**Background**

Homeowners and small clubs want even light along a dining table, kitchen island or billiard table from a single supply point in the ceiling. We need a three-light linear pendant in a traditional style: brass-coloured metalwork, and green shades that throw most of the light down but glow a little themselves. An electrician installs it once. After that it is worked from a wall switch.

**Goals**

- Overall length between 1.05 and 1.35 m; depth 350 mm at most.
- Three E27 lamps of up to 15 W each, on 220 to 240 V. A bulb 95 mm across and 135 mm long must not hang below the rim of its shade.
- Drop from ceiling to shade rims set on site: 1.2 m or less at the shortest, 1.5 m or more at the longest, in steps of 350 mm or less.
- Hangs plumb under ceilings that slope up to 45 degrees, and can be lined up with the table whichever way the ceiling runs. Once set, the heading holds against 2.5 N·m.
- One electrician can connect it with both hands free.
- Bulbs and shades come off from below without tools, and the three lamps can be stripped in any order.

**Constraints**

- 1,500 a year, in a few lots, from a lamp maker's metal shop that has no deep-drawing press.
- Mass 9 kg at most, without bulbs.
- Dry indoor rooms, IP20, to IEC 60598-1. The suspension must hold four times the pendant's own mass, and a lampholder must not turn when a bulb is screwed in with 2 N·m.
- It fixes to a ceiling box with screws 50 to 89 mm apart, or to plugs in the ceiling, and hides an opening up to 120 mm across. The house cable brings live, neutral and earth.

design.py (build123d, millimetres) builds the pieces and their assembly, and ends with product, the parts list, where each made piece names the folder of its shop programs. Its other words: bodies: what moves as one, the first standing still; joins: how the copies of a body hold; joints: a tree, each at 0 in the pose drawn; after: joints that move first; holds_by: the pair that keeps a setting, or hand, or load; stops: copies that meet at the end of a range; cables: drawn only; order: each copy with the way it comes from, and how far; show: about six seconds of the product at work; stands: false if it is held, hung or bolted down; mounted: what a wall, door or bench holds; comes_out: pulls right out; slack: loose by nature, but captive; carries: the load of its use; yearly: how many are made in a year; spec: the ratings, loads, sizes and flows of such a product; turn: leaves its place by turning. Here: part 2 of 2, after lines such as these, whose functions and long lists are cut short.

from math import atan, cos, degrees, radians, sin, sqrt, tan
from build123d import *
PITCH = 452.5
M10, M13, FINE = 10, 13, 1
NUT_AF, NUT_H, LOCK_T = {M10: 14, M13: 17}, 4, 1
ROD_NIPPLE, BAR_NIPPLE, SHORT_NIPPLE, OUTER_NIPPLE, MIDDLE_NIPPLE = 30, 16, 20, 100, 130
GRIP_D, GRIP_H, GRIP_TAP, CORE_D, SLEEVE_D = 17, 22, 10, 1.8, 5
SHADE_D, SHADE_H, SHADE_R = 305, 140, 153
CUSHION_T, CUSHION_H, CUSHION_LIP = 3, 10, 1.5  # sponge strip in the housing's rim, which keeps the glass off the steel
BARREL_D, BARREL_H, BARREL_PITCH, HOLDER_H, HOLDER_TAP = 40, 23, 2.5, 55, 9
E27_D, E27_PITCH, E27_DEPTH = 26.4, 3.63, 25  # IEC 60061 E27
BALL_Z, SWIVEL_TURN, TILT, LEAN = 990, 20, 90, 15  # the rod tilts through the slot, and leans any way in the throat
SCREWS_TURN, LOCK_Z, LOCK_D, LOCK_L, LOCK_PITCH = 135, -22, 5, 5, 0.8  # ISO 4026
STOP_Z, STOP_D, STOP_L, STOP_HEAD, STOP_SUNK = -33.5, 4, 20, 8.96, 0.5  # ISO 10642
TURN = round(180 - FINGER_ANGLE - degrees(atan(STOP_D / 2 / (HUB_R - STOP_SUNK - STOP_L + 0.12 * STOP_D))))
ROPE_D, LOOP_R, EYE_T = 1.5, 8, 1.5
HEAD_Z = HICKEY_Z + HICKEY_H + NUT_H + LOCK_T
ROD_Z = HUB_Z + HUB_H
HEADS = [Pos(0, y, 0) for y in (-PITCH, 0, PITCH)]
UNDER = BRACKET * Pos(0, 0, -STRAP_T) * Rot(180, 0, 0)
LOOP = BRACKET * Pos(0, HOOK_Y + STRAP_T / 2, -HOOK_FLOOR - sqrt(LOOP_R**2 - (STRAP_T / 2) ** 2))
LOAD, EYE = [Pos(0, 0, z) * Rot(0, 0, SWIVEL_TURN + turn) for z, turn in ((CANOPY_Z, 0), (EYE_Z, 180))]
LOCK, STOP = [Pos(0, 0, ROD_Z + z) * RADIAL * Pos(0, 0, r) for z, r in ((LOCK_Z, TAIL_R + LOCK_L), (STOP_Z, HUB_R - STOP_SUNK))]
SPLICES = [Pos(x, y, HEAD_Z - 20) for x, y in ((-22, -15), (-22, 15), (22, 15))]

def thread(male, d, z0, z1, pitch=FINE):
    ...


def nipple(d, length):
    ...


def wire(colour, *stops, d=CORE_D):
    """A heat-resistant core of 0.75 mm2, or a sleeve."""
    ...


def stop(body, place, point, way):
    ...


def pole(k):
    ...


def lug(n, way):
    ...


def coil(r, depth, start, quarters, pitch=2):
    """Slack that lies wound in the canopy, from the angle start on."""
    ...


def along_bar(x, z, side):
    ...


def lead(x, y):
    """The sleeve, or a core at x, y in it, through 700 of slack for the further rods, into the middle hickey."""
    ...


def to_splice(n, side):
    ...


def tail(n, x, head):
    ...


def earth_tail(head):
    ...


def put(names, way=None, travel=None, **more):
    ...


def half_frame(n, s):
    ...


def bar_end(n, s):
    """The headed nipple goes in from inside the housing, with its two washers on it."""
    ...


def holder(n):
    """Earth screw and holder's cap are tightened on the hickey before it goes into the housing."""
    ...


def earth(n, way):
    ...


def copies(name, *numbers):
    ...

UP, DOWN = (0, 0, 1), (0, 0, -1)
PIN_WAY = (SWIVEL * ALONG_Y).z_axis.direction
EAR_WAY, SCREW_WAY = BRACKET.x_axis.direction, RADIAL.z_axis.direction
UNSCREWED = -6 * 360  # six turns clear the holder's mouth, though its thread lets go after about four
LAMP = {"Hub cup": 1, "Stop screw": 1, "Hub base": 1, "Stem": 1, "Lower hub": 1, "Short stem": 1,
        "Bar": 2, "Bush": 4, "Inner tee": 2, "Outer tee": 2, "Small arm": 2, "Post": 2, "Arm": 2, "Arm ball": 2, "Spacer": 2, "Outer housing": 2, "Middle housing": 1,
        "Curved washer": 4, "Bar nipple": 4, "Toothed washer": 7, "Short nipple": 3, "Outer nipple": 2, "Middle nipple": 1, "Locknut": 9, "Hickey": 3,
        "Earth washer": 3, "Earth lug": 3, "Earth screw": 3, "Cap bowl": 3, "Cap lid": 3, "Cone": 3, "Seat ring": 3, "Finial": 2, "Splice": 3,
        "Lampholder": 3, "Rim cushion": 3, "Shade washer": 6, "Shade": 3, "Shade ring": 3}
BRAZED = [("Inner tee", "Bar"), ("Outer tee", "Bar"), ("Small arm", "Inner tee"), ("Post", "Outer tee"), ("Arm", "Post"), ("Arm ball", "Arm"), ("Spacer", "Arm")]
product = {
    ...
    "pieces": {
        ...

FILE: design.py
        "Shade ring": {"bought": "shade ring 40 x 2.5", "material": "PBT-GF30 V0", "finish": "white plastic", "threads": [thread(False, BARREL_D, -10, 0, BARREL_PITCH)]},
        "Rod nipple": nipple(M13, ROD_NIPPLE), "Short nipple": nipple(M10, SHORT_NIPPLE),
        "Outer nipple": nipple(M10, OUTER_NIPPLE), "Middle nipple": nipple(M10, MIDDLE_NIPPLE),
        "Bar nipple": {**nipple(M10, BAR_NIPPLE), "bought": f"hollow screw M10x1 x {BAR_NIPPLE}, hexagon head 14 across flats"},

        "Locknut": {"bought": "lamp locknut M10x1, 14 across flats", "material": "steel", "finish": "zinc steel", "threads": [thread(False, M10, 0, NUT_H)]},
        "Stud nut": {"bought": "hexagon locknut M13x1, 17 across flats", "material": "steel", "finish": "zinc steel", "threads": [thread(False, M13, 0, NUT_H)]},
        "Lock washer": {"bought": "toothed lock washer DIN 6797 13", "material": "steel", "finish": "zinc steel"},
        "Toothed washer": {"bought": "toothed lock washer DIN 6797 10.5", "material": "steel", "finish": "zinc steel"},
        "Earth washer": {"bought": "serrated lock washer DIN 6798 4.3", "material": "steel", "finish": "zinc steel"},
        "Earth lug": {"bought": "crimp ring terminal M4", "material": "brass", "finish": "zinc steel"},
        # The two ends of the safety wire, a steel rope of 1.5 that bears 1.3 kN
        "Wire eye": {"bought": "crimped eye for wire rope 1.5, 13 hole", "material": "steel", "finish": "zinc steel"},
        "Wire loop": {"bought": "crimped loop of wire rope 1.5", "material": "steel", "finish": "zinc steel"},
        "Rim cushion": {"bought": f"self-adhesive EPDM sponge strip {CUSHION_T} x {CUSHION_H}", "material": "foam", "finish": "black rubber"},
        "Cord grip": {"bought": "nylon cord grip M13x1", "material": "PA6", "finish": "white plastic", "threads": [thread(False, M13, 0, GRIP_TAP)]},
        "Terminal block": {"bought": "mains terminal block, 3 poles, 2.5 mm2, 250 V 16 A", "material": "PA6", "finish": "white plastic", "grams": 12},
        "Splice": {"bought": "closed-end crimp wire connector 3 mm2, 250 V", "material": "PA6", "finish": "white plastic", "grams": 1},
        "Lock screw": {"bought": f"ISO4026 M{LOCK_D}x{LOCK_L}", "finish": "brass"}, "Stop screw": {"bought": f"ISO10642 M{STOP_D}x{STOP_L}", "finish": "brass"},
        "Canopy screw": {"bought": "ISO7045 M4x8", "finish": "brass"}, "Earth screw": {"bought": "ISO7045 M4x6"}, "Block screw": {"bought": "ISO7045 M3x20"},
        "Ceiling screw": {"bought": "TAPPING 4.8x38"},
    },
    "bodies": {"ceiling": ["Ceiling bracket-1"],
               "rod": ["Ball stud-1", "Swivel pin-1", "Collar-1", "Short rod-1", "Rod nipple-1", "Long rod-1", "Aim spindle-1"],
               "lamp": [f"{name}-{k + 1}" for name, count in LAMP.items() for k in range(count)], "lock": ["Lock screw-1"],
               **{f"bulb {n}": [f"Bulb-{n}"] for n in (1, 2, 3)}},
    # Plug and ball stud are tightened on their faces with thread lock. The rods come loose, and are screwed up on site with a removable kind.
    # The heads' threads stay bare: toothed washers lock them, and cut through the lacquer to earth each housing
    "joins": [["Swivel pin-1", "Ball stud-1", "stake"], ["Wire loop-1", "Ceiling bracket-1", "linked"],
              *[[f"Rim cushion-{n}", housing, "glue"] for n, housing in enumerate(("Outer housing-1", "Middle housing-1", "Outer housing-2"), 1)],
              # These are silver brazes, made by torch in a jig before plating, and no soft solder
              ["Load washer-1", "Canopy-1", "solder"],
              *[[f"{a}-{n}", f"{b}-{n}", "solder"] for a, b in BRAZED for n in (1, 2)],
              *[[f"Bush-{n}", f"Bar-{(n + 1) // 2}", "solder"] for n in (1, 2, 3, 4)],
              *[[f"{a}-{n}", b, "solder"] for a, b in (("Spacer", "Hub cup-1"), ("Small arm", "Lower hub-1")) for n in (1, 2)],
              ["Hub base-1", "Hub cup-1", "solder"], ["Stem-1", "Hub base-1", "solder"], ["Stem-1", "Lower hub-1", "solder"]],

    # The ball swings freely, and the lamp hangs plumb: its "turn" is about the pin and through the slot, "tilt" across that, "lean" the pin's play
    "joints": [{"name": "swivel", "type": "ball", "on": "ceiling", "moves": "rod", "at": [0, 0, BALL_Z], "axis": -PIN_WAY,
                "range": {"turn": [-LEAN, TILT], "tilt": [-LEAN, LEAN], "lean": [-0.4, 0.4]}, "slack": True},
               {"name": "aim", "type": "screw", "on": "rod", "moves": "lamp", "at": [0, 0, ROD_Z], "axis": UP, "pitch": FINE, "range": [-TURN, TURN],
                "after": {"lock": 180}, "holds_by": ["Lock screw-1", "Aim spindle-1"]},
               {"name": "lock", "type": "screw", "on": "lamp", "moves": "lock", "at": LOCK.position, "axis": SCREW_WAY, "pitch": LOCK_PITCH,
                "range": [0, 5 * 360], "comes_out": True},
               *[{"name": f"bulb {n}", "type": "screw", "on": "lamp", "moves": f"bulb {n}", "at": head.position, "axis": UP, "pitch": E27_PITCH,
                  "range": [UNSCREWED, 0], "comes_out": True} for n, head in enumerate(HEADS, 1)]],
    "stops": [*[{"joint": "aim", "at": at, "between": ["Aim spindle-1", "Stop screw-1"]} for at in (-TURN, TURN)],
              {"joint": "lock", "at": 0, "between": ["Lock screw-1", "Aim spindle-1"]},
              *[{"joint": f"swivel.{way}", "at": at, "between": ["Ball stud-1", "Swivel body-1"]} for way, at in (("turn", -LEAN), ("turn", TILT), ("tilt", -LEAN), ("tilt", LEAN))]],

    # The house's breaker and wall switch guard and switch the live core; earth cores are green and yellow
    "cables": [
        wire("brown", pole(-1), *lead(0.6, -1), *to_splice(0, -1)), wire("blue", pole(0), *lead(0.6, 1), *to_splice(1, 1)),
        wire("green", pole(1), *lead(-1.2, 0), *to_splice(2, 1)),
        *[wire(colour, *tail(n, x, head)) for n, (colour, x) in enumerate((("brown", -1), ("blue", 1))) for head in (-1, 0, 1)],
        *[wire("green", *earth_tail(head)) for head in (-1, 0, 1)],
        wire("green", pole(1), stop("ceiling", UNDER, (24, -20, 10), (0, 1, 0)), lug(3, -1)), wire("green", lug(3, 1), *coil(50, 38, 0, 4), lug(4, -1)),
        # The safety wire lets the open canopy down by 130, and is taut long before any core
        {"d": ROPE_D, "finish": "zinc steel", "through": [stop("ceiling", LOOP, (0, 0, -LOOP_R - 7), DOWN), *coil(36, 54, 0, 1), stop("ceiling", EYE, (17, 0, 1.5), (-1, 0, 0))]},
        # Glass sleeving round the whole lead, its slack too, and round the cores in the bars
        wire("white", *lead(0, 0), d=SLEEVE_D), *[wire("white", *along_bar(0, 0, side), d=SLEEVE_D) for side in (-1, 1)]],
    "order": [
        put("Lower hub-1"), put("Stem-1", UP, 15), put("Hub base-1", UP, 15), put("Hub cup-1", UP, 15),
        half_frame(1, -1), put("@half frame 1", (0, -1, 0), 30), half_frame(2, 1), put("@half frame 2", (0, 1, 0), 30),
        {"group": "middle cap", "steps": [put("Cap bowl-2"), *[put(name, UP, 15) for name in ("Cap lid-2", "Cone-2", "Seat ring-2", "Short stem-1")]]},
        put("@middle cap", (1, 0, 0), 100),
        # The middle nipple is screwed into the lower hub until its upper nut lies just inside the bowl's floor
        {"group": "middle nipple", "steps": [put("Middle nipple-1"), put("Locknut-8", DOWN, 30)]}, put("@middle nipple", DOWN, 210),
        put("Middle housing-1, Outer housing-1, Outer housing-2", DOWN, 60),
        # The bar nipples are only started by hand here. An open spanner tightens them from below once the centre nuts have drawn the middle cap tight
        *bar_end(1, 1), *bar_end(2, -1), *bar_end(3, -1), *bar_end(4, 1),
        put("Outer nipple-1, Outer nipple-2", DOWN, 210), put(copies("Toothed washer", 5, 6, 7), DOWN, 90),
        put(copies("Locknut", 4, 5, 6), DOWN, 90), put(copies("Locknut", 7, 9), UP, 100),
        *holder(1), *holder(2), *holder(3),
        # The lead runs through the middle hickey's eye. The cores are spliced below the rim and pushed up past the holder; their slack is left out
        *[put(f"Splice-{n}", Vector(at.position.X, at.position.Y, -HEAD_Z).normalized(), 90) for n, at in enumerate(SPLICES, 1)],
        put(copies("Rim cushion", 1, 2, 3), DOWN, 30),
        *[put(copies(name, 1, 3), UP, 100) for name in ("Cap bowl", "Cap lid", "Cone", "Seat ring")], put("Finial-1, Finial-2", UP, 15),
        put("Aim spindle-1", UP, 45), put("Stop screw-1, Lock screw-1", SCREW_WAY, 30),
        *[put(name, UP, 20) for name in ("Long rod-1", "Rod nipple-1", "Short rod-1")],
        {"group": "swivel", "steps": [put("Swivel body-1"), put("Ball stud-1", UP, 55), put("Swivel pin-1", PIN_WAY, 10), put("Collar-1", DOWN, 20), put("Swivel plug-1", UP, 25)]},
        put("@swivel", UP, 20),
        {"group": "canopy", "steps": [put("Canopy-1"), put("Load washer-1", UP, 90)]},
        *[put(name, UP, 100) for name in ("@canopy", "Lock washer-1", "Stud nut-1", "Wire eye-1", "Stud nut-2", "Cord grip-1")], *earth(5, UP),
        {"group": "bracket", "steps": [put("Ceiling bracket-1"), put("Terminal block-1", DOWN, 40), put("Block screw-1, Block screw-2", DOWN, 40), *earth(4, DOWN),
                                       put("Ceiling screw-1, Ceiling screw-2", DOWN, 50), put("Wire loop-1", path=[(0, 0, 7.5), 20 * EAR_WAY])]},
        put("@bracket", UP, 30),  # the bracket is on the ceiling first; the lamp is hung on its hook, wired, and then lifted to it
        put("Canopy screw-1", -EAR_WAY, 15), put("Canopy screw-2", EAR_WAY, 15),
        put(copies("Shade washer", 1, 2, 3), DOWN, 30), put(copies("Shade", 1, 2, 3), DOWN, 40), put(copies("Shade washer", 4, 5, 6), DOWN, 150),
        put(copies("Shade ring", 1, 2, 3), DOWN, 150), put(copies("Bulb", 1, 2, 3), DOWN, 150)],
    "show": [{"move": {"bulb 1": 0.6 * UNSCREWED}, "seconds": 1}, {"move": {"bulb 1": 0}, "seconds": 1}, {"light": True, "seconds": 1.5},
             {"move": {"lock": 180}, "seconds": 0.3}, {"move": {"aim": 45}, "seconds": 0.8}, {"move": {"aim": 0}, "seconds": 0.8}, {"move": {"lock": 0}, "seconds": 0.3},
             {"move": {"swivel.turn": 15}, "seconds": 0.7}, {"move": {"swivel.turn": 0}, "seconds": 0.7}],
    "stands": False,
    "mounted": ["Ceiling bracket-1", "Ceiling screw-1", "Ceiling screw-2"],
    "carries": [{"on": ["Hub cup-1"], "newtons": 320}],
    "spec": {"volts": 230, "watts": 45, "ip": 20, "size": [SHADE_D, 2 * PITCH + SHADE_D, None], "grams": 8000,
             "loads": [{"joint": "aim", "newton_metres": 2.5}, {"joint": "bulb 1", "newton_metres": 2}]},  # IEC 60598-1, rigid suspension and E27 holder
}
